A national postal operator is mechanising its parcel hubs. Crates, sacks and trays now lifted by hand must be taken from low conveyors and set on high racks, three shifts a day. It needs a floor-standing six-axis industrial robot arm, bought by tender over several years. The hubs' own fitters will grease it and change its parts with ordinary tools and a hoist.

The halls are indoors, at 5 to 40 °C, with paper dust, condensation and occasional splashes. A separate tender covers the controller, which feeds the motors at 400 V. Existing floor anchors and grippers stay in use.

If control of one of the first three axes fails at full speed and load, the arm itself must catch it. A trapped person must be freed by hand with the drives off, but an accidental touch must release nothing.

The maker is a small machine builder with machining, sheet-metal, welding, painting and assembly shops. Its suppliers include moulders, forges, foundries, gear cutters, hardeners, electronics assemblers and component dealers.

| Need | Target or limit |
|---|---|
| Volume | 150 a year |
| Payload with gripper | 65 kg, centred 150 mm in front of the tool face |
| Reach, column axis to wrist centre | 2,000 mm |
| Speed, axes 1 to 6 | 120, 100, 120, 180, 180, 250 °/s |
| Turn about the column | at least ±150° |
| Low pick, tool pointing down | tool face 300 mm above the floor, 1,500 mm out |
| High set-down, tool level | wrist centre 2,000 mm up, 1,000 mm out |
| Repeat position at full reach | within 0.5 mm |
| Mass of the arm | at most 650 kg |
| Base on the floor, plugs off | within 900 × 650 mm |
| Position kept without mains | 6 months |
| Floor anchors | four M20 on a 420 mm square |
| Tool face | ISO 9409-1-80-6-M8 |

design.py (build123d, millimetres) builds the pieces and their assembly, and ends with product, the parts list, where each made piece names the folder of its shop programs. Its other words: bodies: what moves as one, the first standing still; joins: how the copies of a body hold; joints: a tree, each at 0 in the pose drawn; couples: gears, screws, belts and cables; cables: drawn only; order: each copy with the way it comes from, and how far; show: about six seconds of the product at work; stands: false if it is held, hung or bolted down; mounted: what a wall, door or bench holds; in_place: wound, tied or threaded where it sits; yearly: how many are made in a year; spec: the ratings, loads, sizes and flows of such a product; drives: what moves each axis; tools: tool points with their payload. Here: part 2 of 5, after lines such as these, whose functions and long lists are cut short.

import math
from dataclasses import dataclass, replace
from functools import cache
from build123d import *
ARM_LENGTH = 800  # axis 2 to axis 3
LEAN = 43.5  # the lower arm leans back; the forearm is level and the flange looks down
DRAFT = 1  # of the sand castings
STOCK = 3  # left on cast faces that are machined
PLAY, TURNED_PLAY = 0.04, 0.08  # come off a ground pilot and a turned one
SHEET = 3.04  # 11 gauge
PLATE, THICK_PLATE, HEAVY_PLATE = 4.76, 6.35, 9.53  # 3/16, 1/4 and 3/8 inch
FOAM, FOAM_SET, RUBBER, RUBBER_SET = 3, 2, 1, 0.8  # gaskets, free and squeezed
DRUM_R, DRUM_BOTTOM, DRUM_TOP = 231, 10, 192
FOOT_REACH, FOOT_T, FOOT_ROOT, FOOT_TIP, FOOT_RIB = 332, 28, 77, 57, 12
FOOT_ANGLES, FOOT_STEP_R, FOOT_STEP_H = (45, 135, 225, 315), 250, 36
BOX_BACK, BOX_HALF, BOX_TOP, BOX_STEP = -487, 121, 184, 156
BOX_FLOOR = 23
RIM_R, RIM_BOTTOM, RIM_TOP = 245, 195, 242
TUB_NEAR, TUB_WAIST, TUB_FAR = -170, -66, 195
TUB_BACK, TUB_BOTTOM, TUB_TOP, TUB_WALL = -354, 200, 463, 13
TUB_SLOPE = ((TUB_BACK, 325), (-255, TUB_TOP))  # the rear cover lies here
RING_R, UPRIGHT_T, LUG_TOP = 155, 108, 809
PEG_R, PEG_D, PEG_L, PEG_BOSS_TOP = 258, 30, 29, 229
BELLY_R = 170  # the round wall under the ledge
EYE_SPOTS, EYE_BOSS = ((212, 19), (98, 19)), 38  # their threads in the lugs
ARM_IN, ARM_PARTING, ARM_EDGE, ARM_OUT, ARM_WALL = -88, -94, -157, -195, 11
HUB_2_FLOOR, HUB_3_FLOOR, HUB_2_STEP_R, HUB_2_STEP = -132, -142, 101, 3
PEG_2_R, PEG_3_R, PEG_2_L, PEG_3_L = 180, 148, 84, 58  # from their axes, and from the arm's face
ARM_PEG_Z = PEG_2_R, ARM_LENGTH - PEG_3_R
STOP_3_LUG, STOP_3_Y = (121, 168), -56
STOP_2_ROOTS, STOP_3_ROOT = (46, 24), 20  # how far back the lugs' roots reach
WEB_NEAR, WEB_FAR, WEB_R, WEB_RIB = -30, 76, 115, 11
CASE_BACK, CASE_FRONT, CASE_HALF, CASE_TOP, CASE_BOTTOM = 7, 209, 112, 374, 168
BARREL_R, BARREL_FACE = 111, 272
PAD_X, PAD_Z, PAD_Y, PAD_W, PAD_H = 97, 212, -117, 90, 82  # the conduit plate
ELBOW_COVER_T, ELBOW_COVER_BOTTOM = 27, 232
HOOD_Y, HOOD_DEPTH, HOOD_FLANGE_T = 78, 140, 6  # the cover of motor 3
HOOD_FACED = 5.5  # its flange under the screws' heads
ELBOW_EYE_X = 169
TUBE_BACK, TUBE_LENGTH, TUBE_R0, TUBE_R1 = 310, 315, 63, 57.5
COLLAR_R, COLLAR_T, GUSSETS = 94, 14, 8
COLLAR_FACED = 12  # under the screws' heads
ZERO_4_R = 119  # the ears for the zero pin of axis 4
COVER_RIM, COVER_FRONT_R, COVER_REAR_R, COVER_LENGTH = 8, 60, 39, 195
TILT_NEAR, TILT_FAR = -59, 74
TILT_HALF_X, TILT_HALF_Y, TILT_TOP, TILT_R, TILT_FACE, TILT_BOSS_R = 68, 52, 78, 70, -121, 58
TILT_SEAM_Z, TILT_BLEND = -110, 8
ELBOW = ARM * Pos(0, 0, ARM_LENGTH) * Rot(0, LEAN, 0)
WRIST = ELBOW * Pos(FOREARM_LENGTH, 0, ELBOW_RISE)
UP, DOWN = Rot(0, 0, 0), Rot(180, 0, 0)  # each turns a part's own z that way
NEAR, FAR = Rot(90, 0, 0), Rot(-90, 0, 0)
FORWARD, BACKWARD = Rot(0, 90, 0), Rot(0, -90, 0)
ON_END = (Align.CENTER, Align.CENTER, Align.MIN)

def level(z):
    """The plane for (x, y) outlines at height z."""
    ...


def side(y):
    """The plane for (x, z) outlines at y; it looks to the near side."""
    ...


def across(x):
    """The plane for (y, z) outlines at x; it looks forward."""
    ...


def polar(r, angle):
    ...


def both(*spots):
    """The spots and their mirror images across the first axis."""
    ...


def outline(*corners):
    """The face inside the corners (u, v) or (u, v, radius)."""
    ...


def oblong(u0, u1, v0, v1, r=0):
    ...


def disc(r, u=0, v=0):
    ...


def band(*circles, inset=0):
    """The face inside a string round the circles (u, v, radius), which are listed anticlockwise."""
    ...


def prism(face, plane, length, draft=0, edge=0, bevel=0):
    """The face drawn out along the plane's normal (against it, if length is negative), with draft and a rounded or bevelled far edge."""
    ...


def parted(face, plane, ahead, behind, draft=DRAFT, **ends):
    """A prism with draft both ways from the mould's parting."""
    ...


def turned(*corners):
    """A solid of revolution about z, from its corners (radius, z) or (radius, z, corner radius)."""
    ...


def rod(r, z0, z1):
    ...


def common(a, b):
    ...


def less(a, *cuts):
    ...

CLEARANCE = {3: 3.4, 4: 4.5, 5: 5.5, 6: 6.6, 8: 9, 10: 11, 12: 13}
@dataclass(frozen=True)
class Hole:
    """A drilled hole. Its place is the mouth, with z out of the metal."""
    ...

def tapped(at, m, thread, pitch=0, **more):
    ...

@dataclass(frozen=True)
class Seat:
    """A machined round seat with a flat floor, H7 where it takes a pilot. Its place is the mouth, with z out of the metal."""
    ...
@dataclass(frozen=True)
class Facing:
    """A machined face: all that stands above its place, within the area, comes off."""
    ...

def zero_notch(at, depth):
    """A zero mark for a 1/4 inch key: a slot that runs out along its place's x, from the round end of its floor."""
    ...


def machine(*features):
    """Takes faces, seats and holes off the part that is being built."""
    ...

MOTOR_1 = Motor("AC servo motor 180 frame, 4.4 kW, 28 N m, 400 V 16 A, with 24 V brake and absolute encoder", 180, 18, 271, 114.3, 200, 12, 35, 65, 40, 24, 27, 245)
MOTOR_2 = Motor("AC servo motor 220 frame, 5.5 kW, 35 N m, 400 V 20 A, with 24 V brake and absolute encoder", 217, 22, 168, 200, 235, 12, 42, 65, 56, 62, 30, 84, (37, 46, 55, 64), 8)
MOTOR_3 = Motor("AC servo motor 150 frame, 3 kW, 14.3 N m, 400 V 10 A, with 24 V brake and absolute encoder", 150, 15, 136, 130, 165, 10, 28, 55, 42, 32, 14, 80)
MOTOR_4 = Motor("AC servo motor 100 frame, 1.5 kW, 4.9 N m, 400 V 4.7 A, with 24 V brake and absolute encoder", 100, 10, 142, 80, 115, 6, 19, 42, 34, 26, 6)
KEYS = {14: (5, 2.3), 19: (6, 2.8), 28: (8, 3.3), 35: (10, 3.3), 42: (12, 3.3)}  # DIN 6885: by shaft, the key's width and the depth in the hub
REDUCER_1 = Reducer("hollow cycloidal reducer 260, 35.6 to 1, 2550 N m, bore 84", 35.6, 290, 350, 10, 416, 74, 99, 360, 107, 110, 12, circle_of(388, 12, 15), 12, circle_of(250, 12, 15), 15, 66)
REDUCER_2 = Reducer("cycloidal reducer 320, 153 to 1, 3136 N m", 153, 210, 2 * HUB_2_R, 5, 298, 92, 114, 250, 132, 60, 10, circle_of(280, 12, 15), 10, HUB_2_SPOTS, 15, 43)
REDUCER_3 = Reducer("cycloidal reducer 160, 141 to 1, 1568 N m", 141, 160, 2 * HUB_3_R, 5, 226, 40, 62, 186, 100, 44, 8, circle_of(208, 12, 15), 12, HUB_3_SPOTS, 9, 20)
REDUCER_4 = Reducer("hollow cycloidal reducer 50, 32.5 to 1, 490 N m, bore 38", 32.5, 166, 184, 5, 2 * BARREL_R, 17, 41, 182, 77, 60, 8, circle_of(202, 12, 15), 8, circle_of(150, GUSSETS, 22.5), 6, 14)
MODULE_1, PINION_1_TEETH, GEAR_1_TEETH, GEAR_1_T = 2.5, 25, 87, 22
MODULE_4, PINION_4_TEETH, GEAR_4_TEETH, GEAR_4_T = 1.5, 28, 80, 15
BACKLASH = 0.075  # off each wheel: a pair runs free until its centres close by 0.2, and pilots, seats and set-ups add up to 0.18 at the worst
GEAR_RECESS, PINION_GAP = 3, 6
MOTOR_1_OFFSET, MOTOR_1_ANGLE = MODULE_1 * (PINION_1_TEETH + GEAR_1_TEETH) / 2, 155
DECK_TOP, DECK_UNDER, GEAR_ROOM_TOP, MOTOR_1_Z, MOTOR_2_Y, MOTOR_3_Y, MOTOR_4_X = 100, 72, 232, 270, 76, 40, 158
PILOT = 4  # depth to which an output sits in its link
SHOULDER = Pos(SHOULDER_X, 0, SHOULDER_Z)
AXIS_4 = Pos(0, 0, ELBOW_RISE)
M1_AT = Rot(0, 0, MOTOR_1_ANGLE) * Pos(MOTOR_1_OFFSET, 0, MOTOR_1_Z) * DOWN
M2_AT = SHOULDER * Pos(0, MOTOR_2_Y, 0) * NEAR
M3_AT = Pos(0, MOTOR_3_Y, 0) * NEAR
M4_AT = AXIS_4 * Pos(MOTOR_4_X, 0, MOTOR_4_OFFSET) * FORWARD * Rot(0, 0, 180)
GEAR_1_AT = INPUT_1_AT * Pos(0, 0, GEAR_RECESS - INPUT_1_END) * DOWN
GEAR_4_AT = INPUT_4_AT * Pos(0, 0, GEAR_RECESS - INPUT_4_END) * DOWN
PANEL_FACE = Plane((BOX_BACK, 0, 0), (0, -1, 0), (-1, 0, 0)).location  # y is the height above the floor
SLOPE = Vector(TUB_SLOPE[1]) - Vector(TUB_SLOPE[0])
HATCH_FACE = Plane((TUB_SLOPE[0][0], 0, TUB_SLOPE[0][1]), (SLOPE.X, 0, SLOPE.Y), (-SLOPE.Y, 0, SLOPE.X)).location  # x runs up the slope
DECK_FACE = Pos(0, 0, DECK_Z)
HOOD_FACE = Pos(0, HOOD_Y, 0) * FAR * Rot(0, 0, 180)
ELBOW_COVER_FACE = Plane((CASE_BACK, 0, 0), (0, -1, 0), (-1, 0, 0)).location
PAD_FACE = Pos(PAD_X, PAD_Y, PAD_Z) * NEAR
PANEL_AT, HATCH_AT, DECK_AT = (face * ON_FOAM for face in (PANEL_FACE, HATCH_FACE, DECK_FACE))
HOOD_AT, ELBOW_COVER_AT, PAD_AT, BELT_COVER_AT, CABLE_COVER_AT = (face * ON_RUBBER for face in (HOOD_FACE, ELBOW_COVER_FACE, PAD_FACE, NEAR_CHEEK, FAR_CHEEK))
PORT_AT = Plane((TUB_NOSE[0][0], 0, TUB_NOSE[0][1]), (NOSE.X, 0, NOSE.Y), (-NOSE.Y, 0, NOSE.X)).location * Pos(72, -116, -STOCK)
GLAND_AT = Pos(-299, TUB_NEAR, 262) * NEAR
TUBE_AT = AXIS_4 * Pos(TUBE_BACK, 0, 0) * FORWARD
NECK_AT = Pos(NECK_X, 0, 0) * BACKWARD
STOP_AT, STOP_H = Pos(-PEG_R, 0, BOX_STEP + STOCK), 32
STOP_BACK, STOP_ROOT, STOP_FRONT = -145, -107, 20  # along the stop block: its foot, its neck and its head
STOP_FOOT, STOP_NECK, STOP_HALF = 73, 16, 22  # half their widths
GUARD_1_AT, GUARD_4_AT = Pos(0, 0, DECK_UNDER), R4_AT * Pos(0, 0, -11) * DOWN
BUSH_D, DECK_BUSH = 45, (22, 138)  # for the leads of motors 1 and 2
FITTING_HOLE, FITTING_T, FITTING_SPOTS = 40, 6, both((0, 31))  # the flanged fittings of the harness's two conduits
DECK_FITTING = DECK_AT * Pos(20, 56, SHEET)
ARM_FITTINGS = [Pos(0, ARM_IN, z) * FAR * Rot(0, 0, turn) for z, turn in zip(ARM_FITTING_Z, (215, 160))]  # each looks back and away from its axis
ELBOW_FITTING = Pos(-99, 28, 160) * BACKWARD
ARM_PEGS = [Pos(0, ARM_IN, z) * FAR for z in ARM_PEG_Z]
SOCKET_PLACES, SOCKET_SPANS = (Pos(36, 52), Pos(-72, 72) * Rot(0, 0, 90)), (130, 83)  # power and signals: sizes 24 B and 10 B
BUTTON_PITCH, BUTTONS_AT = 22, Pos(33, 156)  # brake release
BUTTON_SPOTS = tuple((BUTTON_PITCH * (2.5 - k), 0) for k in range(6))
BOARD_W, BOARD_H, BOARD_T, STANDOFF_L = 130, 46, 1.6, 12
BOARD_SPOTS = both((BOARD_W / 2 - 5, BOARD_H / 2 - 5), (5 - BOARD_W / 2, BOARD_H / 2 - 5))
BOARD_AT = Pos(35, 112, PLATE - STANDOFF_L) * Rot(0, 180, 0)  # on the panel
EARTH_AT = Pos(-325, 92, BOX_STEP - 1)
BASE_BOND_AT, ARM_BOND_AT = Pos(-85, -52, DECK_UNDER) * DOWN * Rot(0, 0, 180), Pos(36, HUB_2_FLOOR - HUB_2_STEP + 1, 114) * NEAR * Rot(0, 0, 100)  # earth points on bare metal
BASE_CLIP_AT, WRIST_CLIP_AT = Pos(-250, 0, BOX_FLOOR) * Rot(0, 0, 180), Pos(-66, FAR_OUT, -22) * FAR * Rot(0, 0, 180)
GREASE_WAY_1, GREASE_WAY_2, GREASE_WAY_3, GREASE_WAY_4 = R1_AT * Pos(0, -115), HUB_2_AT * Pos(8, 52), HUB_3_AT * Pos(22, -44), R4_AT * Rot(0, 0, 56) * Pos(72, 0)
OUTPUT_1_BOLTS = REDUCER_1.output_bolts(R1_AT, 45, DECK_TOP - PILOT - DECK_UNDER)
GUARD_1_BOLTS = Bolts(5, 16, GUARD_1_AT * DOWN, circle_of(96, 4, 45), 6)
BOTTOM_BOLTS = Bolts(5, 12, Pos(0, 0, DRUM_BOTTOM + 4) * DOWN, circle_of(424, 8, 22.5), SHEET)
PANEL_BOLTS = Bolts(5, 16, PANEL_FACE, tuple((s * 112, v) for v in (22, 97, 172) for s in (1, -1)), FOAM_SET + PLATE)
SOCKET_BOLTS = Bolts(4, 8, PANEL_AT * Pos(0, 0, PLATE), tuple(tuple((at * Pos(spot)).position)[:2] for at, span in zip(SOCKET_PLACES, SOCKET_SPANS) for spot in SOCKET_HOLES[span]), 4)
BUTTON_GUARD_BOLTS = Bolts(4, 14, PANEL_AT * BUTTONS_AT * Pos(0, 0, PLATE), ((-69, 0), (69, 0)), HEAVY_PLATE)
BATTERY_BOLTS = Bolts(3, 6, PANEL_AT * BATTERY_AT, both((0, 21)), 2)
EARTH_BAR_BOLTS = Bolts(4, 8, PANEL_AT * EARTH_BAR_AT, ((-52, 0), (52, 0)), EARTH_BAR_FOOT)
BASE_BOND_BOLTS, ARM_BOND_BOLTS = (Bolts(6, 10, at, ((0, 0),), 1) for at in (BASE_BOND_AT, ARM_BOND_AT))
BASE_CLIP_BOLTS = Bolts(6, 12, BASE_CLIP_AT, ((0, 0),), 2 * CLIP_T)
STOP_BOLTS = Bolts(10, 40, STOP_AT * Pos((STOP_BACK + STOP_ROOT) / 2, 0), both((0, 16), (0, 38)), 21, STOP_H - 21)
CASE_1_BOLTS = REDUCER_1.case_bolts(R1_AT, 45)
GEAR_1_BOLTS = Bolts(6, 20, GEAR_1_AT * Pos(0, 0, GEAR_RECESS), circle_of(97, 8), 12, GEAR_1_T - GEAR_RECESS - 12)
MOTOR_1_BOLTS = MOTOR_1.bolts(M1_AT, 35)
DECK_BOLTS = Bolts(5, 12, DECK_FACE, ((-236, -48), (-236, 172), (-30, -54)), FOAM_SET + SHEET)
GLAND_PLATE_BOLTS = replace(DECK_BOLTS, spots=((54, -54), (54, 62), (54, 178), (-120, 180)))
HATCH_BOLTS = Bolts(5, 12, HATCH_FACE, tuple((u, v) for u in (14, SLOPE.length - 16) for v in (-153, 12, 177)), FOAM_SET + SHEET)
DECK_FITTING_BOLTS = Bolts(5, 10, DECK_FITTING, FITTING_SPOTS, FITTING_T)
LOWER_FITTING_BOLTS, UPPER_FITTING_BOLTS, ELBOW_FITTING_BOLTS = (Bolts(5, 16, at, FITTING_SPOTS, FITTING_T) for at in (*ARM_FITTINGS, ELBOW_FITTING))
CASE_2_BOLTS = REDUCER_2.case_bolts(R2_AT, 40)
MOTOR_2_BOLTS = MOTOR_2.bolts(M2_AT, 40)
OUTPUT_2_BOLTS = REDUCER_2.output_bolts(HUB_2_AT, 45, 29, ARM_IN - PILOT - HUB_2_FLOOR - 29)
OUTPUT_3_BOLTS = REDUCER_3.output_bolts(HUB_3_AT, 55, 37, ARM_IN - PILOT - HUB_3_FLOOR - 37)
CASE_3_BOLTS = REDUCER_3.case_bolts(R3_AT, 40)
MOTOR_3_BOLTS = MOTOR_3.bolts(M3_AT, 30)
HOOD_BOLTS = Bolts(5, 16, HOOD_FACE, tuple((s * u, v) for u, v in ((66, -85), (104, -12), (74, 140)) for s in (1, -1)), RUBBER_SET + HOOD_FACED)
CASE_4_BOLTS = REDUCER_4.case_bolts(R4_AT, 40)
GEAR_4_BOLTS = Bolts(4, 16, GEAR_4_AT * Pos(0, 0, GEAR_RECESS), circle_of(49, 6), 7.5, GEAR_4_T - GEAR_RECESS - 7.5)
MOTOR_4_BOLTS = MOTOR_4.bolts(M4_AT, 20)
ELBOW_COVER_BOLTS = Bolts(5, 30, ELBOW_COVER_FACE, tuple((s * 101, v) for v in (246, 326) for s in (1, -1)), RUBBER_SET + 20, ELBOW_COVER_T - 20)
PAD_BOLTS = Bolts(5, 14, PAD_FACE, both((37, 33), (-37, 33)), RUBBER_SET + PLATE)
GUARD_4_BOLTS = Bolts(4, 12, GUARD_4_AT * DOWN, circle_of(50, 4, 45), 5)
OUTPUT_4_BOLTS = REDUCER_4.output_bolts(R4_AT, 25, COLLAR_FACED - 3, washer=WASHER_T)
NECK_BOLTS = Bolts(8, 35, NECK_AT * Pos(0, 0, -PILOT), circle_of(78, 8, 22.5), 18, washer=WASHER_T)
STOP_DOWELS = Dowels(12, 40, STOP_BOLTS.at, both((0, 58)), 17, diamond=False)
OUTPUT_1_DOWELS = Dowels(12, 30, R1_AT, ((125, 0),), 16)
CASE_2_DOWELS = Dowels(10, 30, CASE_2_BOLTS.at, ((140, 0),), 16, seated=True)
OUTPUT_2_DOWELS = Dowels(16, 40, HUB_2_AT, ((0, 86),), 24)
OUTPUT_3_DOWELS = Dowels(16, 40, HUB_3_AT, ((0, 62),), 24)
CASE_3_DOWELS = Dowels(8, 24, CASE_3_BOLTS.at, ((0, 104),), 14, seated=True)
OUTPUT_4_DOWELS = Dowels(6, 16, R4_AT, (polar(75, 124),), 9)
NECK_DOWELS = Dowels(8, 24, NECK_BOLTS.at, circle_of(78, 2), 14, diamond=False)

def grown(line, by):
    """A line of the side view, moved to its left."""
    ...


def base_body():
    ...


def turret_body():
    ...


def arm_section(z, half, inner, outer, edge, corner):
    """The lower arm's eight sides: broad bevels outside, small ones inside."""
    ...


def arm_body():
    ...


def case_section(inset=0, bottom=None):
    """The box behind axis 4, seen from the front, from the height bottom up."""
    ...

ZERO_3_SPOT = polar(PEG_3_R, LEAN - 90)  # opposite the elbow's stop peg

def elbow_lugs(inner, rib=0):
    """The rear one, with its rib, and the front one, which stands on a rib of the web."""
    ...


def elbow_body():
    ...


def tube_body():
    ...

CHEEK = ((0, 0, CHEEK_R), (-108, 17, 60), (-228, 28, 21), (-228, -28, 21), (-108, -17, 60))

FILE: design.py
@cache
def tilt_body():
    crown = outline((-TILT_HALF_X, -110), (TILT_HALF_X, -110), (TILT_HALF_X, 20, 30), (36, TILT_TOP, 27), (-36, TILT_TOP, 27), (-TILT_HALF_X, 20, 30))
    with BuildPart() as tilt:
        add(parted(crown, side(0), TILT_HALF_Y, TILT_HALF_Y, bevel=21))
        fillet([e for e in tilt.edges().filter_by(Plane.XZ) if e.center().Z > -80 and abs(e.center().Y) > 1], TILT_BLEND)
        add(turned((0, -130), (TILT_R - 1, -130), (TILT_R - 1, -88), (90, -70), (90, 90), (0, 90)), mode=Mode.INTERSECT)
        add(common(turned((0, -130), (TILT_R, -130), (TILT_R, -92, 5), (46, -62), (0, -62)), parted(oblong(-80, 80, TILT_FACE - 4, 0), side(0), 80, 80)))
        add(turned((TILT_R - 1, TILT_SEAM_Z), (TILT_R + 2, TILT_SEAM_Z - 4), (TILT_R + 2, TILT_SEAM_Z + 4)), mode=Mode.SUBTRACT)
        add(parted(disc(TILT_BOSS_R + 1), side(0), STOCK - TILT_NEAR, TILT_FAR + STOCK))
    return tilt.part


@cache
def cover_body(height):
    with BuildPart() as cover:
        add(prism(band(*CHEEK), level(-2), COVER_RIM + 2, 2, edge=3))
        add(prism(band((0, 0, COVER_FRONT_R + 0.3), (-COVER_LENGTH, 0, COVER_REAR_R + 0.3)), level(COVER_RIM - 2), height - COVER_RIM + 2, 8, edge=7))
    return cover.part


HOOD = ((-36, -104), (36, -104), (94, -48), (94, 22), (58, 160), (-58, 160), (-94, 22), (-94, -48))
HOOD_FLANGE = ((0, 0, WEB_R - 2), (74, 148, 13.5), (-74, 148, 13.5))


@cache
def hood_body():
    with BuildPart() as hood:
        add(prism(outline(*[(x, y, 22) for x, y in HOOD]), level(-2), HOOD_DEPTH + 2, DRAFT, bevel=12))
        add(prism(band(*HOOD_FLANGE), level(-2), HOOD_FLANGE_T + 2, 2))
    return hood.part


@cache
def elbow_cover_body():
    return prism(case_section(bottom=ELBOW_COVER_BOTTOM), level(-2), ELBOW_COVER_T + 2, 2, edge=4)


# ================================================================ base
def grease_port(at, wall):
    """Tapped M10 x 1 for a taper plug, and drilled on through the wall."""
    return Hole(at, GREASE_D, wall + 1, 10, 1, 14)


GREASE_D, ZERO_PIN_D = 9, 8
ALL_OVER = oblong(-600, 600, -600, 600)
ANCHOR_SPOTS = both((210, 210), (-210, 210))  # M20 anchors on a square of 420
DOWEL_SPOTS = tuple(polar(262, a) for a in FOOT_ANGLES)
GUARD_1_D, GUARD_1_BORE, GUARD_4_D, GUARD_4_BORE = 80, 72, 35, 29
BASE_FEET = Facing(DOWN, ALL_OVER)
BASE_BOTTOM_SEAT = Seat(DOWN, 448, DRUM_BOTTOM + 4, 0)
BASE_UNDER_DECK = Facing(GUARD_1_AT * DOWN, disc(150))
BASE_GUARD_SEAT = Seat(GUARD_1_AT * DOWN, GUARD_1_D + 1, 32)  # the reducer centres the tube
BASE_DECK = Facing(Pos(0, 0, DECK_TOP), disc(170))
BASE_REDUCER_SEAT = Seat(BASE_DECK.at, REDUCER_1.output_d, PILOT)
BASE_BACK = Facing(PANEL_FACE, ALL_OVER)
BOX_CEILING = 136
STOP_WALL = STOP_AT.position.Z - BOX_CEILING
BASE_STOP_SEAT = Facing(STOP_AT, oblong(STOP_BACK - 5, STOP_ROOT + 20, -STOP_FOOT - 5, STOP_FOOT + 5, 8))
ZERO_1_AT = Rot(0, 0, 130) * Pos(DRUM_R - 8, 0)
BASE_ZERO = zero_notch(ZERO_1_AT * Pos(0, 0, DRUM_TOP - 4), 4)
OUTLET_1_Z = 86
BASE_OUTLET_WELL = Hole(Pos(0, DRUM_R - 1, OUTLET_1_Z) * FAR, 14, 30)
BASE_OUTLET = grease_port(BASE_OUTLET_WELL.at * Pos(0, 0, -BASE_OUTLET_WELL.depth), DRUM_R - 2 - BASE_OUTLET_WELL.depth - GREASE_WAY_1.position.Y)
BASE_GREASE_WAY = Hole(GREASE_WAY_1 * DOWN, GREASE_D, DECK_TOP - PILOT - OUTLET_1_Z + 5)
BASE_ANCHORS = [Hole(Pos(x, y, FOOT_T), 22, FOOT_T + STOCK + 1) for x, y in ANCHOR_SPOTS]
BASE_DOWELS = [Hole(Pos(x, y, FOOT_T), 10, FOOT_T + STOCK + 1) for x, y in DOWEL_SPOTS]
BASE_EARTH = tapped(EARTH_AT * Pos(0, 0, 1), 8, 24, sink_d=20, sink=1)
BASE_ACCESS = grease_port(BASE_CLIP_AT * Pos(0, 0, BOX_STEP - BOX_FLOOR), BOX_STEP - BOX_CEILING)  # for a driver, over the clip's screw; a plug shuts it


@cache
def base_rooms():
    with BuildPart() as rooms:
        add(turned((0, -12), (200, -12), (200, 32), (216, 36, 4), (216, DECK_UNDER + 3, 8), (146, DECK_UNDER + 3, 4), (140, DECK_UNDER - STOCK), (0, DECK_UNDER - STOCK)))
        add(turned((0, DECK_TOP + STOCK), (160, DECK_TOP + STOCK), (166, 97, 3), (214, 97, 8), (214, DRUM_TOP + 12), (0, DRUM_TOP + 12)))
        add(less(prism(outline((BOX_BACK - 20, BOX_FLOOR), (-200, BOX_FLOOR), (-200, BOX_CEILING), (-414, BOX_CEILING, 10), (-440, 171, 10), (BOX_BACK - 20, 171)), side(105), 210), rod(DRUM_R - 1, 0, 200)))
        add(prism(oblong(-62, 62, 24, 68, 10), across(-240), 60))  # the harness's way into the drum
    return rooms.part


def make_base():
    with BuildPart() as base:
        add(base_body())
        add(base_rooms(), mode=Mode.SUBTRACT)
        machine(BASE_FEET, BASE_BOTTOM_SEAT, BASE_UNDER_DECK, BASE_DECK, BASE_BACK, BASE_STOP_SEAT, BASE_ZERO)
        machine(BASE_GUARD_SEAT, BASE_REDUCER_SEAT)
        machine(*BASE_ANCHORS, *BASE_DOWELS, BASE_EARTH, *OUTPUT_1_BOLTS.clear(), *GUARD_1_BOLTS.threads(), *BOTTOM_BOLTS.threads(), *PANEL_BOLTS.threads(), *STOP_BOLTS.threads(STOP_WALL))
        machine(BASE_ACCESS, *BASE_BOND_BOLTS.threads(), *BASE_CLIP_BOLTS.threads(BOX_FLOOR - DRUM_BOTTOM), *STOP_DOWELS.tight(), *OUTPUT_1_DOWELS.sliding(), BASE_OUTLET)
        machine(BASE_OUTLET_WELL, BASE_GREASE_WAY)
    return base.part


def plate(face, thickness, cutouts=(), holes=()):
    """A flat piece of sheet with its cut-outs and drilled holes."""
    with BuildPart() as sheet:
        with BuildSketch():
            add(face)
            if cutouts:
                add(list(cutouts), mode=Mode.SUBTRACT)
        extrude(amount=thickness)
        if holes:
            machine(*holes)
    return sheet.part


def screw_holes(bolts):
    return [disc(CLEARANCE[bolts.m] / 2, u, v) for u, v in bolts.spots]


def make_bottom_cover():
    return plate(disc(BASE_BOTTOM_SEAT.d / 2 - 1), SHEET, [*screw_holes(BOTTOM_BOLTS), disc(2.5, 150)])  # with a drain for condensate


PANEL_HOLES = [
    *SOCKET_BOLTS.within(PANEL_AT).threads(PLATE),
    *BUTTON_GUARD_BOLTS.within(PANEL_AT).threads(PLATE),
    *BATTERY_BOLTS.within(PANEL_AT).threads(PLATE),
    *EARTH_BAR_BOLTS.within(PANEL_AT).threads(PLATE),
    *[Hole(Pos((BOARD_AT * Pos(u, v)).position.X, (BOARD_AT * Pos(u, v)).position.Y, PLATE), 4.2, PLATE + 1) for u, v in BOARD_SPOTS],
]
BUTTON_D = 12  # their barrel


def socket_outline(span, beyond, half, r=2):
    """A rectangle that ends so far beyond a heavy socket's screws."""
    return oblong(-span / 2 - beyond, span / 2 + beyond, -half, half, r)


PANEL_OUTLINE = oblong(2 - BOX_HALF, BOX_HALF - 2, DRUM_BOTTOM + 1, BOX_TOP - 1, 4)


def make_connector_panel(holes=PANEL_HOLES):
    windows = [at * socket_outline(span, -8.5, 18) for at, span in zip(SOCKET_PLACES, SOCKET_SPANS)] + [BUTTONS_AT * disc(BUTTON_D / 2 + 0.15, u, v) for u, v in BUTTON_SPOTS]
    return plate(PANEL_OUTLINE, PLATE, windows + screw_holes(PANEL_BOLTS), holes)


def make_panel_gasket():
    return plate(PANEL_OUTLINE, FOAM, [oblong(-106, 106, BOX_FLOOR - 1, 172, 2), *screw_holes(PANEL_BOLTS)])


WELL_D = 17  # a finger goes in, a boot or a plug's hood doesn't
BUTTON_GUARD_HOLES = [*[Hole(Pos(u, v, HEAVY_PLATE), WELL_D, HEAVY_PLATE + 1) for u, v in BUTTON_SPOTS], *BUTTON_GUARD_BOLTS.within(BUTTON_GUARD_BOLTS.at).clear()]


def make_button_guard(holes=BUTTON_GUARD_HOLES):
    return plate(oblong(-74, 74, -11, 11, 5), HEAVY_PLATE, holes=holes)


def make_board():
    return plate(oblong(-BOARD_W / 2, BOARD_W / 2, -BOARD_H / 2, BOARD_H / 2), BOARD_T, [disc(1.6, u, v) for u, v in BOARD_SPOTS])


STOP_SIDE = ((STOP_BACK, STOP_FOOT, 4), (STOP_ROOT, STOP_FOOT, 4), (STOP_ROOT, STOP_NECK, 10), (-30, STOP_NECK, 10), (-18, STOP_HALF, 10), (STOP_FRONT, STOP_HALF, 3))
STOP_OUTLINE = outline(*STOP_SIDE, *[(x, -y, r) for x, y, r in STOP_SIDE[::-1]])
BUFFER_AT = [Pos(6, s * STOP_HALF, 17) * way for s, way in ((1, FAR), (-1, NEAR))]
STOP_HOLES = [tapped(at, 6, 13) for at in BUFFER_AT]


def make_stop_block():
    with BuildPart() as block:
        extrude(STOP_OUTLINE, amount=STOP_H)
        machine(*STOP_BOLTS.within(STOP_AT).clear(), *STOP_DOWELS.within(STOP_AT).sliding(STOP_H), *STOP_HOLES)
    return block.part


def guard_profile(d, bore, flange_d, flange_t, length):
    """A cable guard from its flange's joint face. It is the grease's inner wall: an O-ring seals it in the reducer, and the far end runs in a lip seal."""
    r, b = (d - PLAY) / 2, bore / 2
    return (b + 1, -flange_t), (flange_d / 2 - 0.5, -flange_t), (flange_d / 2, 0.5 - flange_t), (flange_d / 2, 0), (r, 0), (r, length - 3), (r - 1, length), (b + 1, length), (b, length - 1), (b, 1 - flange_t)


GUARD_1 = guard_profile(GUARD_1_D, GUARD_1_BORE, 107, GUARD_1_BOLTS.grip, 198)
GUARD_4 = guard_profile(GUARD_4_D, GUARD_4_BORE, 62, GUARD_4_BOLTS.grip, 140)
GUARD_GROOVE_W, GUARD_GROOVE_DEPTH, GUARD_1_GROOVE, GUARD_4_GROOVE = 2.65, 1.5, 33, 8


def guard_groove(d, z):
    return oblong(d / 2 - GUARD_GROOVE_DEPTH, d / 2, z - GUARD_GROOVE_W / 2, z + GUARD_GROOVE_W / 2)


def make_guard_tube_1():
    with BuildPart() as tube:
        revolve(Plane.XZ * (outline(*GUARD_1) - guard_groove(GUARD_1_D, GUARD_1_GROOVE)), Axis.Z)
        machine(*GUARD_1_BOLTS.within(GUARD_1_AT).clear())
    return tube.part


def make_guard_tube_4():
    with BuildPart() as tube:
        revolve(Plane.XZ * (outline(*GUARD_4) - guard_groove(GUARD_4_D, GUARD_4_GROOVE)), Axis.Z)
        machine(*GUARD_4_BOLTS.within(GUARD_4_AT).clear())
    return tube.part


# ================================================================ turret
MOTOR_1_X, MOTOR_1_Y = polar(MOTOR_1_OFFSET, MOTOR_1_ANGLE)
TUB_FLOOR, MOTOR_1_PAD_R = 246, 112
TURRET_UNDERSIDE = Facing(Pos(0, 0, RIM_BOTTOM) * DOWN, ALL_OVER)
TURRET_REDUCER_1_SEAT = Seat(TURRET_UNDERSIDE.at, REDUCER_1.pilot_d, 10)
TURRET_SEAL_SEAT = Seat(Pos(0, 0, GEAR_ROOM_TOP) * DOWN, 100, 10)
TURRET_MOTOR_1_FACE = Facing(M1_AT * DOWN, disc(MOTOR_1_PAD_R + 0.5))
TURRET_MOTOR_1_SEAT = Seat(M1_AT * DOWN, MOTOR_1.pilot, MOTOR_1_Z - GEAR_ROOM_TOP + 1)
TURRET_DECK = Facing(DECK_FACE, oblong(-270, 70, -80, 210))
TURRET_LUG_TOPS = Facing(Pos(0, 0, LUG_TOP), oblong(60, 280, -10, 50))
TURRET_ZERO_1 = zero_notch(ZERO_1_AT * Pos(0, 0, RIM_BOTTOM + 4) * DOWN, 4)
TURRET_ZERO_2 = Hole(SHOULDER * Rot(0, -LEAN, 0) * Pos(0, 0, PEG_2_R) * NEAR, ZERO_PIN_D, 25, reamed=True)  # opposite the shoulder's stop peg
# With axis 2 set 15 degrees forward and axis 3 right down, the centre of gravity lies under these two threads
TURRET_EYES = [tapped(Pos(x, y, LUG_TOP), 16, 30) for x, y in EYE_SPOTS]
TURRET_HATCH = Facing(HATCH_FACE, oblong(-40, SLOPE.length + 40, -220, 220))
TURRET_FLANGE_2_SEAT = Seat(SHOULDER * NEAR, REDUCER_2.flange_d + 1, REDUCER_2.flange_back - REDUCER_2.flange_front, 0)
TURRET_REDUCER_2_SEAT = Seat(CASE_2_BOLTS.at, REDUCER_2.pilot_d, 20)
TURRET_MOTOR_2_RECESS = Seat(SHOULDER * Pos(0, UPRIGHT_T, 0) * FAR, 266, UPRIGHT_T - MOTOR_2_Y, 0)
TURRET_MOTOR_2_SEAT = Seat(M2_AT * DOWN, MOTOR_2.pilot, 35)
TURRET_PEG_SEAT = Seat(Pos(PEG_R, 0, RIM_BOTTOM) * DOWN, 25, 28)
TURRET_GLAND = tapped(GLAND_AT, 25, TUB_WALL + 4, 1.5)
TURRET_PLUGS = [tapped(Pos(x, y, TUB_FLOOR), 10, TUB_FLOOR - GEAR_ROOM_TOP + 3, 1) for x, y in ((-20, -92), (30, 128))]  # they hold the casting on the mill, and let the air out at the first filling
TURRET_INLET = grease_port(Rot(0, 0, 60) * Pos(RIM_R, 0, 222) * FORWARD, RIM_R - REDUCER_1.pilot_d / 2 + STOCK)  # grease of axis 1, in
TURRET_VENT = grease_port(SHOULDER * Pos(0.5 - RING_R, 58, 0) * BACKWARD, RING_R - MOTOR_2.pilot / 2)  # grease of axis 2, out
TURRET_DRAINS = [Hole(Pos(-300, y, TUB_BOTTOM) * DOWN, 9, TUB_WALL + 1) for y in (-110, 135)]
TURRET_BRACKET_HOLES = [tapped(Pos(x, TUB_NEAR, z) * NEAR, 5, 7) for x, z in ((-167, 293), (-167, 253), (-70, 413), (-8, 377), (10, 332), (-102, 448))]  # for a dress pack
HATCH_WINDOW = oblong(32, SLOPE.length - 34, -146, 170, 12)
PORT_WINDOW = oblong(-38, 38, -34, 34, 16)
PORT_RECESS = oblong(-46, 46, -42, 42, 24)
RING_WALL = SHOULDER * FAR * rod(TURRET_FLANGE_2_SEAT.d / 2 + 8, 0, UPRIGHT_T)  # the cores keep so far from the recess for the flange of reducer 2


@cache
def turret_pocket():
    """Between the two ribs under the shoulder ring."""
    return less(prism(oblong(175, 420, RIM_TOP + 6, 467, 10), side(UPRIGHT_T - 13), UPRIGHT_T - 26), RING_WALL, turned((0, 240), (204, 240), (198, 270, 18), (0, 290)))


@cache
def turret_rooms():
    w, (low, high) = TUB_WALL, grown(TUB_SLOPE, -TUB_WALL - 2)
    back = [(TUB_BACK + w, TUB_BOTTOM + w, 6), (TUB_BACK + w, low[1], 6), (high[0] - 3, TUB_TOP - w, 6)]
    with BuildPart() as rooms:
        add(prism(outline(*back, (-98, TUB_TOP - w, 6), (20, 378, 6), (20, 332, 6), (-126, 332, 6), (-126, TUB_BOTTOM + w)), side(0), -TUB_NEAR - w))
        add(prism(outline(*back, (56, TUB_TOP - w, 6), (56, TUB_FLOOR), (-170, TUB_FLOOR), (-170, TUB_BOTTOM + w)), side(TUB_FAR - w), TUB_FAR - TUB_WAIST - 2 * w))
        add(prism(outline((-150, 0), (-150, -108), (47, -108, 206), (146, -53), (146, 0)), level(TUB_FLOOR), 340 - TUB_FLOOR))
        add(common(prism(outline((0, 333), (146, 333), (146, 374), (0, 364)), side(0), 170), rod(BELLY_R - w, 300, 420)))
        add(prism(oblong(40, 160, TUB_FLOOR, TUB_TOP - w, 6), side(UPRIGHT_T - w), UPRIGHT_T - TUB_WAIST - 2 * w))
        add(less(prism(oblong(90, 160, 430, 570, 6), side(UPRIGHT_T - 14), UPRIGHT_T - 28), RING_WALL))
        add([rod(RIM_R - 10, 180, TUB_FLOOR), Pos(MOTOR_1_X, MOTOR_1_Y) * rod(MOTOR_1_PAD_R, 240, MOTOR_1_Z + STOCK)], mode=Mode.SUBTRACT)
        add(prism(band((MOTOR_1_X, MOTOR_1_Y, MOTOR_1_PAD_R + 1), (22, -12, 26), (*DECK_BUSH, 26)), level(430), 60))  # opening under the top cover
        add([Pos(at.position.X, at.position.Y) * rod(19, 440, 490) for at in MOTOR_1_BOLTS.places()])  # room for the tools above the motor's screws
        add(prism(HATCH_WINDOW, Plane(HATCH_FACE).offset(-24), 36))  # hatch
        add([prism(PORT_WINDOW, Plane(PORT_AT).offset(-18), 20), prism(PORT_RECESS, Plane(PORT_AT), 8)])
        add(turned((0, 180), (REDUCER_1.pilot_d / 2 - STOCK, 180), (REDUCER_1.pilot_d / 2 - STOCK, GEAR_ROOM_TOP, 3), (0, GEAR_ROOM_TOP)))  # gear room
        add(rod(GUARD_1_D / 2 + 2, 220, MOTOR_1_Z + 10))
    return rooms.part

def make_turret():
    with BuildPart() as turret:
        add(turret_body())
        add([turret_rooms(), turret_pocket()], mode=Mode.SUBTRACT)
        machine(TURRET_UNDERSIDE, TURRET_MOTOR_1_FACE, TURRET_DECK, TURRET_LUG_TOPS, TURRET_FLANGE_2_SEAT, TURRET_MOTOR_2_RECESS)
        machine(TURRET_HATCH, TURRET_REDUCER_1_SEAT, TURRET_SEAL_SEAT, TURRET_MOTOR_1_SEAT, TURRET_REDUCER_2_SEAT, TURRET_MOTOR_2_SEAT)
        machine(*CASE_1_BOLTS.threads(), *MOTOR_1_BOLTS.threads(), *CASE_2_BOLTS.threads(), *MOTOR_2_BOLTS.threads(), *DECK_BOLTS.threads(), *HATCH_BOLTS.threads(17))
        machine(TURRET_PEG_SEAT, TURRET_GLAND, TURRET_VENT, TURRET_INLET, *TURRET_PLUGS, *TURRET_DRAINS, *TURRET_BRACKET_HOLES)
        machine(*GLAND_PLATE_BOLTS.threads(), *CASE_2_DOWELS.tight(), *TURRET_EYES, TURRET_ZERO_1, TURRET_ZERO_2)
    return turret.part


# The deck is in two pieces. The gland plate, under motor 1's socket, keeps the cables; the top cover lifts straight off past the motor.
DECK_OUTLINE, DECK_SEAM_X, DECK_GAP = oblong(-248, 63, -62, 187, 8), -7, 0.5
AT_MOTOR_1 = Pos(MOTOR_1_X, MOTOR_1_Y) * Rot(0, 0, MOTOR_1_ANGLE + 180)  # its socket looks along +y


def deck_share(beyond):
    """The top cover's share of the deck, up to so far beyond the seam."""
    return AT_MOTOR_1 * oblong(-300, 300, -300, MOTOR_1.frame / 2 + beyond) & oblong(-300, DECK_SEAM_X + beyond, -300, 300)


def top_cover_outline(gap):
    half, notch = MOTOR_1.frame / 2 + 2 * gap, MOTOR_1.notch + 2 * gap
    motor = outline(*[(*tuple((Rot(0, 0, a) * Pos(u, v)).position)[:2], r) for a in (0, 90, 180, 270) for u, v, r in ((half, -notch, 2 * gap), (half, notch, 2 * gap), (notch, notch, 10))])
    return (DECK_OUTLINE & deck_share(-gap)) - AT_MOTOR_1 * motor


def make_top_cover():
    return plate(top_cover_outline(DECK_GAP), SHEET, screw_holes(DECK_BOLTS))


def make_top_cover_gasket():  # self-adhesive; its edges lie against the motor and the other gasket
    return plate(top_cover_outline(0), FOAM, screw_holes(DECK_BOLTS))


FITTING_CUT_OUT = disc(FITTING_HOLE / 2, DECK_FITTING.position.X, DECK_FITTING.position.Y)
GLAND_PLATE_HOLES = DECK_FITTING_BOLTS.within(DECK_AT).threads(SHEET)


def make_gland_plate(holes=GLAND_PLATE_HOLES):
    return plate(DECK_OUTLINE - deck_share(DECK_GAP), SHEET, [FITTING_CUT_OUT, disc(BUSH_D / 2, *DECK_BUSH), *screw_holes(GLAND_PLATE_BOLTS)], holes)


def make_gland_plate_gasket():  # self-adhesive
    fitting = Pos(DECK_FITTING.position.X, DECK_FITTING.position.Y) * band(*[(u, v, FITTING_HOLE / 2 + 1) for u, v in both((0, 15))])
    return plate(DECK_OUTLINE - deck_share(0), FOAM, [fitting, disc(BUSH_D / 2 + 3, *DECK_BUSH), *screw_holes(GLAND_PLATE_BOLTS)])


HATCH_OUTLINE = oblong(4, SLOPE.length - 6, TUB_NEAR + 3, TUB_FAR - 3, 6)


def make_hatch_cover():
    return plate(HATCH_OUTLINE, SHEET, screw_holes(HATCH_BOLTS))


def make_hatch_gasket():
    return plate(HATCH_OUTLINE, FOAM, [HATCH_WINDOW, *screw_holes(HATCH_BOLTS)])


PEG_GRIP = 0.03  # by which a peg's shank is larger than its seat


def peg_shank(seat):
    """From its end to its shoulder, at z = 0."""
    r, length = (seat.d + PEG_GRIP) / 2, seat.depth - 1
    return (0, -length), (r - 0.5, -length), (r, 2 - length), (r, 0)


PEG = (*peg_shank(TURRET_PEG_SEAT), (PEG_D / 2, 0), (PEG_D / 2, PEG_L - 1), (PEG_D / 2 - 1, PEG_L), (0, PEG_L))
PEG_PULLER = tapped(Pos(0, 0, PEG_L), 10, 14)  # to draw it out


def make_stop_peg():
    with BuildPart() as peg:
        revolve(Plane.XZ * outline(*PEG), Axis.Z)
        machine(PEG_PULLER)
    return peg.part


# ================================================================ spur pairs
def teeth_of(module, count):
    """The outline of a spur wheel of 20 degrees, with a tooth on +x."""
    pitch_r = module * count / 2
    base, root, tip = pitch_r * math.cos(math.radians(20)), pitch_r - 1.25 * module, pitch_r + module
    involute = lambda r: math.tan(a := math.acos(min(base / r, 1))) - a
    half = lambda r: math.degrees((math.pi / 2 - BACKLASH / module) / count + involute(pitch_r) - involute(r))
    start = max(base, root)
    flank = [start + (tip - start) * f for f in (0, 0.4, 1)]
    edges = []
    for k in range(count):
        at = lambda r, way, turn=0: Vector(polar(r, 360 * (k + turn) / count + way * half(r)))
        rise, fall = [at(r, -1) for r in flank], [at(r, 1) for r in flank[::-1]]
        gap = [fall[-1], *([at(root, 1), at(root, -1, 1)] if base > root else []), at(start, -1, 1)]
        edges += [Edge.make_three_point_arc(*rise), Edge.make_line(rise[-1], fall[0]), Edge.make_three_point_arc(*fall), *[Edge.make_line(a, b) for a, b in zip(gap, gap[1:])]]
    return Face(Wire(edges))


def centre_gear(module, count, thickness, reducer, bore, bolts):
    with BuildPart() as gear:
        extrude(teeth_of(module, count), amount=thickness)
        machine(Seat(Pos(0, 0, thickness), bore, thickness), Seat(DOWN, reducer.input_d, GEAR_RECESS))
        machine(*bolts.clear())
    return gear.part


INPUT_1_BORE, INPUT_4_BORE = 84, 38


def make_centre_gear_1():
    return centre_gear(MODULE_1, GEAR_1_TEETH, GEAR_1_T, REDUCER_1, INPUT_1_BORE, GEAR_1_BOLTS.within(GEAR_1_AT))


def make_centre_gear_4():
    return centre_gear(MODULE_4, GEAR_4_TEETH, GEAR_4_T, REDUCER_4, INPUT_4_BORE, GEAR_4_BOLTS.within(GEAR_4_AT))


@dataclass(frozen=True)
class Pinion:
    module: float
    teeth: int
    bore: float
    hub_d: float
    hub_l: float
    length: float
    set_screw: int

    @property
    def hole(self):
        return tapped(Pos(0, self.hub_d / 2, self.hub_l / 2) * FAR, self.set_screw, (self.hub_d - self.bore) / 2 + 3)


PINION_1 = Pinion(MODULE_1, PINION_1_TEETH, MOTOR_1.shaft, 54, 35, 59.5, 6)
PINION_4 = Pinion(MODULE_4, PINION_4_TEETH, MOTOR_4.shaft, 36, 19, 36, 5)
SET_SCREW_L = 8


def keyway(bore, z0, z1):
    width, depth = KEYS[bore]
    return prism(oblong(0, bore / 2 + depth, -width / 2, width / 2), level(z0), z1 - z0)


def pinion(p):
    with BuildPart() as wheel:
        Cylinder(p.hub_d / 2, p.hub_l, align=ON_END)
        extrude(level(p.hub_l) * teeth_of(p.module, p.teeth), amount=p.length - p.hub_l)
        machine(Seat(DOWN, p.bore, p.length), p.hole)
        add(keyway(p.bore, 0, p.length), mode=Mode.SUBTRACT)
    return wheel.part


def make_pinion_1():
    return pinion(PINION_1)


def make_pinion_4():
    return pinion(PINION_4)


# ================================================================ lower arm
ARM_FACE = Facing(Pos(0, ARM_IN, 0) * FAR, oblong(-200, 200, -1000, 200))
ARM_HUB_2_SEAT = Seat(ARM_FACE.at, REDUCER_2.output_d, PILOT)
ARM_HUB_3_SEAT = Seat(Pos(0, 0, ARM_LENGTH) * ARM_FACE.at, REDUCER_3.output_d, PILOT)
ARM_FITTING_HOLES = [Seat(at, FITTING_HOLE, ARM_WALL + 3, 0) for at in ARM_FITTINGS]
ARM_FITTING_THREADS = [*LOWER_FITTING_BOLTS.threads(ARM_WALL + 2), *UPPER_FITTING_BOLTS.threads(ARM_WALL + 2)]
ARM_PEG_SEATS = [Seat(at, 32, 41) for at in ARM_PEGS]
ARM_GREASE = [Hole(way * Pos(0, 0, ARM_IN - PILOT - floor), GREASE_D, ARM_IN - floor, 10, 1, 17, 15, 3) for way, floor in ((GREASE_WAY_2, HUB_2_FLOOR), (GREASE_WAY_3, HUB_3_FLOOR))]  # in on axis 2, out on axis 3
ARM_BOND_FACE = Seat(ARM_BOND_AT * Pos(0, 0, 1), 34, 1, 0)
ARM_BRACKET_HOLES = [tapped(Pos(x, ARM_OUT - 2, 189) * NEAR, m, 16) for x, m in ((-27, 5), (-8, 8), (17, 5))]  # for a dress pack
RECESS_2 = ((0, 0, 118), (48, 128, 24), (-48, 128, 24))
RECESS_3 = ((0, ARM_LENGTH, 86), (-38, ARM_LENGTH - 72, 18), (38, ARM_LENGTH - 72, 18))


@cache
def arm_rooms():
    inner = ARM_IN - 2 - ARM_WALL
    rows = ((135, 104, ARM_OUT), (230, 106, ARM_OUT), (446, 94, ARM_OUT), (620, 87, ARM_OUT + 4), (716, 80, ARM_OUT + 12))
    with BuildPart() as rooms:
        loft([arm_section(z, half - ARM_WALL, inner, outer + ARM_WALL, ARM_EDGE + 4, 6) for z, half, outer in rows])
        add([prism(disc(30, 0, z), side(inner + 2), 37, 5, edge=5) for z in ARM_PEG_Z], mode=Mode.SUBTRACT)  # bosses for the stop pegs
        add(prism(band(*RECESS_2), side(-200), -200 - HUB_2_FLOOR + HUB_2_STEP, 3, edge=6))
        add(prism(disc(HUB_2_STEP_R + 1), side(HUB_2_FLOOR - HUB_2_STEP - 1), -HUB_2_STEP - 1, 10))
        add(prism(disc(37), side(HUB_2_FLOOR - 1), -7, 10, edge=2))
        add(prism(band(*RECESS_3), side(-200), -200 - HUB_3_FLOOR, 2, edge=2))
    return rooms.part


def make_lower_arm():
    with BuildPart() as arm:
        add(arm_body())
        add(arm_rooms(), mode=Mode.SUBTRACT)
        machine(ARM_FACE, ARM_BOND_FACE)
        machine(ARM_HUB_2_SEAT, ARM_HUB_3_SEAT, *ARM_FITTING_HOLES, *ARM_PEG_SEATS)
        machine(*OUTPUT_2_BOLTS.clear(), *OUTPUT_3_BOLTS.clear(), *OUTPUT_2_DOWELS.sliding(), *OUTPUT_3_DOWELS.sliding(), *ARM_GREASE, *ARM_BRACKET_HOLES, *ARM_FITTING_THREADS, *ARM_BOND_BOLTS.threads())
    return arm.part


ARM_PEG_D, ARM_PEG_HEAD_D, ARM_PEG_HEAD = 36, 42, 4
# In a crash a peg bends, before its lug or the reducer comes to harm, and is changed. That of axis 2 folds at its shoulder, at 52 kN.
PEG_NECK_D, PEG_NECK_Z, PEG_NECK_ROOT = 22, (2, 20), 4


def arm_peg_profile(length):
    """The head keeps the buffer on."""
    r, head = ARM_PEG_D / 2, ARM_PEG_HEAD_D / 2
    return (*peg_shank(ARM_PEG_SEATS[0]), (r - 0.5, 0), (r, 0.5), (r, length - ARM_PEG_HEAD), (head, length - ARM_PEG_HEAD), (head, length - 0.5), (head - 0.5, length), (0, length))


def zero_pin_hole(length):
    """A pin goes into it from the next link, when the arm stands at its zero."""
    return Hole(Pos(0, 0, length), ZERO_PIN_D, 14, reamed=True)


def arm_peg(length, necked=False):
    with BuildPart() as peg:
        revolve(Plane.XZ * outline(*arm_peg_profile(length)), Axis.Z)
        if necked:
            revolve(Plane.XZ * oblong(PEG_NECK_D / 2, ARM_PEG_D, *PEG_NECK_Z, PEG_NECK_ROOT), Axis.Z, mode=Mode.SUBTRACT)
        machine(zero_pin_hole(length))
    return peg.part


def make_shoulder_stop_peg():
    return arm_peg(PEG_2_L)


def make_elbow_stop_peg():
    return arm_peg(PEG_3_L, necked=True)


# ================================================================ elbow
GEAR_WALL_X = 178  # the gear room's rear wall
ELBOW_NEAR = Facing(Pos(0, WEB_NEAR, 0) * NEAR, disc(WEB_R))
ELBOW_REDUCER_3_SEAT = Seat(ELBOW_NEAR.at, REDUCER_3.pilot_d, 40)
ELBOW_FAR = Facing(HOOD_FACE, oblong(-125, 125, -125, 164))
ELBOW_MOTOR_3_RECESS = Seat(HOOD_FACE, 190, HOOD_Y - MOTOR_3_Y, 0)
ELBOW_MOTOR_3_SEAT = Seat(M3_AT * DOWN, MOTOR_3.pilot, 31)
ELBOW_FRONT = Facing(CASE_4_BOLTS.at, disc(BARREL_R + 5))
ELBOW_REDUCER_4_SEAT = Seat(ELBOW_FRONT.at, REDUCER_4.pilot_d, 38)
ELBOW_SEAL_SEAT = Seat(AXIS_4 * Pos(GEAR_WALL_X, 0, 0) * FORWARD, 52, 7)
ELBOW_BACK = Facing(ELBOW_COVER_FACE, oblong(-130, 130, 215, 400))
ELBOW_MOTOR_4_FACE = Facing(M4_AT * DOWN, oblong(-55, 55, -55, 55), 4)
ELBOW_MOTOR_4_SEAT = Seat(M4_AT * DOWN, MOTOR_4.pilot, GEAR_WALL_X - MOTOR_4_X + 1)
ELBOW_PAD = Facing(PAD_FACE, oblong(-55, 55, -50, 50))
ELBOW_PAD_BORE = Seat(PAD_FACE, 42, 16, 0)
ELBOW_FITTING_FACE = Seat(ELBOW_FITTING * Pos(0, 0, 9), 80, 9, 0)
ELBOW_FITTING_HOLE = Seat(ELBOW_FITTING, FITTING_HOLE, 13, 0)
ELBOW_EYE = tapped(Pos(ELBOW_EYE_X, 0, CASE_TOP + 10), 10, 19)  # for a DIN 580 M10 eye, to sling the upper arm alone
ELBOW_INLET_3 = grease_port(Rot(0, 15, 0) * Pos(0, 24, -WEB_R - 1) * DOWN, WEB_R + 1 - MOTOR_3.pilot / 2)
ELBOW_INLET_4 = grease_port(Pos(191, CASE_HALF, 290) * FAR, 15)
ELBOW_ZERO_3 = Hole(Pos(ZERO_3_SPOT[0], WEB_NEAR + STOCK, ZERO_3_SPOT[1]) * NEAR, ZERO_PIN_D, WEB_RIB + 2, reamed=True)
ELBOW_ZERO_4 = Hole(AXIS_4 * Pos(267, ZERO_4_R, 0) * FORWARD, 6, 21, reamed=True)
ELBOW_CLAMP_HOLES = [Hole(Pos(lug.center().X, STOP_3_Y, lug.center().Y) * NEAR, ZERO_PIN_D, STOP_3_ROOT + 1 - STOP_3_Y) for lug in elbow_lugs(STOP_3_LUG[0] + 10)]  # they hold the casting on the mill
ELBOW_CLAMP_HOLES.append(Hole(ELBOW_CLAMP_HOLES[1].at * Pos(0, 0, STOP_3_Y - WEB_FAR) * DOWN, ZERO_PIN_D, WEB_RIB + 1))  # on through the far rib
HOOD_WINDOW = oblong(-34, 34, 114, 148, 12)  # for the leads of motor 3


@cache
def elbow_pocket():
    """Between the two ribs under the barrel."""
    return less(prism(outline((40, -130), (260, -130), (260, 108), (WEB_R - 2, 108, 10), (WEB_R - 2, -5), (40, -5)), side(WEB_FAR - WEB_RIB), WEB_FAR - WEB_NEAR - 2 * WEB_RIB - 3), NEAR * rod(WEB_R - 1, -100, 100), parted(elbow_lugs(WEB_R - 15)[1], side(0), -WEB_NEAR - STOCK, STOP_3_ROOT))


@cache
def elbow_rooms():
    near, far = WEB_NEAR + 13, WEB_FAR - 10
    with BuildPart() as rooms:
        add(prism(case_section(9), across(CASE_BACK + 12), GEAR_WALL_X - 13 - CASE_BACK - 12))
        add(M4_AT * prism(oblong(-52, 52, -54, 54, 20), level(-STOCK), 10), mode=Mode.SUBTRACT)  # pad for motor 4
        add(less(prism(outline((-88, 30), (103, 30), (103, 118, 8), (150, 118), (150, 195), (-88, 195, 8)), side(far), far - near), NEAR * rod(WEB_R - 5, -100, 100)))
        add(prism(case_section(12, ELBOW_COVER_BOTTOM + 10) & oblong(-92, 92, 0, 400), across(-10), 35))  # opening under the rear cover
        add(prism(HOOD_WINDOW, side(far - 2), -25))
        add([prism(case_section(10), across(GEAR_WALL_X), 24), AXIS_4 * FORWARD * rod(REDUCER_4.pilot_d / 2 - STOCK, GEAR_WALL_X + 10, 285)])  # gear room
        add(AXIS_4 * FORWARD * rod(GUARD_4_D / 2 + 2.5, 150, 190))
        add(Pos(ELBOW_EYE_X, 0) * rod(10, CASE_TOP - 20, CASE_TOP), mode=Mode.SUBTRACT)  # boss under the eye's thread
    return rooms.part


def make_elbow_housing():
    with BuildPart() as elbow:
        add(elbow_body())
        add([elbow_rooms(), elbow_pocket()], mode=Mode.SUBTRACT)
        machine(ELBOW_NEAR, ELBOW_FAR, ELBOW_FRONT, ELBOW_BACK, ELBOW_MOTOR_4_FACE, ELBOW_PAD, ELBOW_FITTING_FACE)
        machine(ELBOW_REDUCER_3_SEAT, ELBOW_MOTOR_3_RECESS, ELBOW_REDUCER_4_SEAT, ELBOW_SEAL_SEAT, ELBOW_MOTOR_4_SEAT, ELBOW_PAD_BORE, ELBOW_FITTING_HOLE)
        machine(ELBOW_MOTOR_3_SEAT, ELBOW_EYE, *CASE_3_BOLTS.threads(), *HOOD_BOLTS.threads(12), *CASE_4_BOLTS.threads(), *ELBOW_COVER_BOLTS.threads(12), *PAD_BOLTS.threads(14))
        machine(*MOTOR_3_BOLTS.threads(), *MOTOR_4_BOLTS.threads(), *ELBOW_FITTING_BOLTS.threads(11), *CASE_3_DOWELS.tight())
        machine(ELBOW_INLET_3, ELBOW_INLET_4, ELBOW_ZERO_3, ELBOW_ZERO_4, *ELBOW_CLAMP_HOLES)
    return elbow.part


JOINT_FACE = Facing(DOWN, ALL_OVER)  # of every cast cover


def cast_cover(body, room, bolts, spot_faces=()):
    with BuildPart() as cover:
        add(body)
        add(room, mode=Mode.SUBTRACT)
        machine(JOINT_FACE, *spot_faces, *bolts.clear())
    return cover.part


HOOD_HOLLOW = offset(outline(*[(x, y, 22) for x, y in HOOD]), -5.6).face()
HOOD_SPOT_FACE_D, HOOD_SEAT_R = 56, 5.5  # a disc cutter reaches round the flange's rim, so far past each screw
HOOD_OUTWARD = (-50, -130, -5, -175, 10, 170)  # the way from each screw to the rim
HOOD_SPOT_FACES = [
    Facing(Pos(u, v, HOOD_FACED) * Rot(0, 0, way) * Pos(HOOD_SPOT_FACE_D / 2 - HOOD_SEAT_R, 0), disc(HOOD_SPOT_FACE_D / 2), 6) for (u, v), way in zip(HOOD_BOLTS.spots, HOOD_OUTWARD)
]


@cache
def hood_room():
    return prism(HOOD_HOLLOW, level(-2), HOOD_DEPTH - 2, DRAFT / 2, bevel=10)  # the wall thins toward the roof


def make_motor_hood():
    return cast_cover(hood_body(), hood_room(), HOOD_BOLTS.within(HOOD_AT), HOOD_SPOT_FACES)


def make_hood_gasket():
    return plate(band(*HOOD_FLANGE), RUBBER, [disc(ELBOW_MOTOR_3_RECESS.d / 2) + oblong(-40, 40, 60, 152, 12), *screw_holes(HOOD_BOLTS)])


ELBOW_COVER_HOLLOW = outline((-90, 240, 10), (90, 240, 10), (90, 344, 10), (66, 366, 10), (-66, 366, 10), (-90, 344, 10))


@cache
def elbow_cover_room():
    return prism(ELBOW_COVER_HOLLOW, level(-2), ELBOW_COVER_T - 3, 2, edge=3)


def make_elbow_cover():
    return cast_cover(elbow_cover_body(), elbow_cover_room(), ELBOW_COVER_BOLTS.within(ELBOW_COVER_AT))


def make_elbow_cover_gasket():
    return plate(case_section(bottom=ELBOW_COVER_BOTTOM), RUBBER, [ELBOW_COVER_HOLLOW, *screw_holes(ELBOW_COVER_BOLTS)])


CONDUIT_HOLE = 40
PAD_OUTLINE = oblong(1 - PAD_W / 2, PAD_W / 2 - 1, 1 - PAD_H / 2, PAD_H / 2 - 1, 4)


def make_conduit_plate():
    return plate(PAD_OUTLINE, PLATE, [disc(CONDUIT_HOLE / 2), *screw_holes(PAD_BOLTS)])


def make_conduit_plate_gasket():
    return plate(PAD_OUTLINE, RUBBER, [disc(ELBOW_PAD_BORE.d / 2 + 1), *screw_holes(PAD_BOLTS)])


# ================================================================ forearm
SPIGOT_D, SPIGOT_PLAY = 104, 0.16
SHOULDER_RELIEF = 0.3  # the tube bears on its spigot's end alone, under the screws
TUBE_REAR = Facing(DOWN, ALL_OVER)
TUBE_REDUCER_SEAT = Seat(DOWN, REDUCER_4.output_d, 3)
TUBE_FRONT = Facing(Pos(0, 0, TUBE_LENGTH + PILOT), ALL_OVER)
TUBE_SHOULDER = Facing(Pos(0, 0, TUBE_LENGTH - SHOULDER_RELIEF), disc(70) - disc((SPIGOT_D - SPIGOT_PLAY) / 2))
TUBE_INNER_FACE = Facing(Pos(0, 0, TUBE_LENGTH + PILOT - NECK_BOLTS.grip) * DOWN, disc(48), 4)  # under the neck's screws
TUBE_NECK_BOLTS = NECK_BOLTS.on(WRIST).within(ELBOW * TUBE_AT)
TUBE_PIN_HOLES = NECK_DOWELS.on(WRIST).within(ELBOW * TUBE_AT).sliding()
TUBE_CLOCK_HOLES = OUTPUT_4_DOWELS.within(TUBE_AT).sliding(COLLAR_T - 3)
SPOT_FACE_D, SPOT_FACE_R = 70, 101.5  # a disc cutter reaches round the collar's rim
TUBE_SPOT_FACES = [Facing(Rot(0, 0, 360 * (k + 0.5) / GUSSETS) * Pos(SPOT_FACE_R, 0, COLLAR_FACED), disc(SPOT_FACE_D / 2), 6) for k in range(GUSSETS)]
TUBE_LUG_HOLES = [tapped(Pos(x, -116, COLLAR_FACED), 5, COLLAR_T + 2) for x in (-9, 9)]  # for a dress pack
TUBE_ZERO = Hole(Pos(0, ZERO_4_R) * DOWN, 6, COLLAR_T, reamed=True)
TUBE_OUTLET = grease_port(TUBE_AT.inverse() * GREASE_WAY_4 * Pos(0, 0, COLLAR_T - 3), COLLAR_T)


@cache
def tube_room():
    inner = TUBE_INNER_FACE.at.position.Z
    return turned((0, -15), (50, -15), (50, inner + 2), (46, inner + 2), (46, inner - 2), (28, inner - 2), (28, TUBE_LENGTH + 20), (0, TUBE_LENGTH + 20))


def make_forearm_tube():
    with BuildPart() as tube:
        add(tube_body())
        add(tube_room(), mode=Mode.SUBTRACT)
        machine(TUBE_REAR, TUBE_FRONT, TUBE_INNER_FACE)
        machine(TUBE_REDUCER_SEAT, TUBE_SHOULDER, *TUBE_SPOT_FACES)
        machine(*OUTPUT_4_BOLTS.within(TUBE_AT).clear(), *TUBE_NECK_BOLTS.clear(), *TUBE_PIN_HOLES, *TUBE_CLOCK_HOLES, *TUBE_LUG_HOLES, TUBE_ZERO, TUBE_OUTLET)
    return tube.part


MOTOR_PLATE = ((-30, -28, 14), (24, -49, 7.5), (54, -48, 9), (54, 48, 9), (24, 49, 7.5), (-30, 28, 14))  # its pocket leaves a wall of 7.5 or more in the cheek
BELT_TAKE_UP = 1.5  # each way
WRIST_NECK = Facing(NECK_AT, ALL_OVER)
WRIST_NECK_SEAT = Seat(NECK_AT, SPIGOT_D, PILOT)
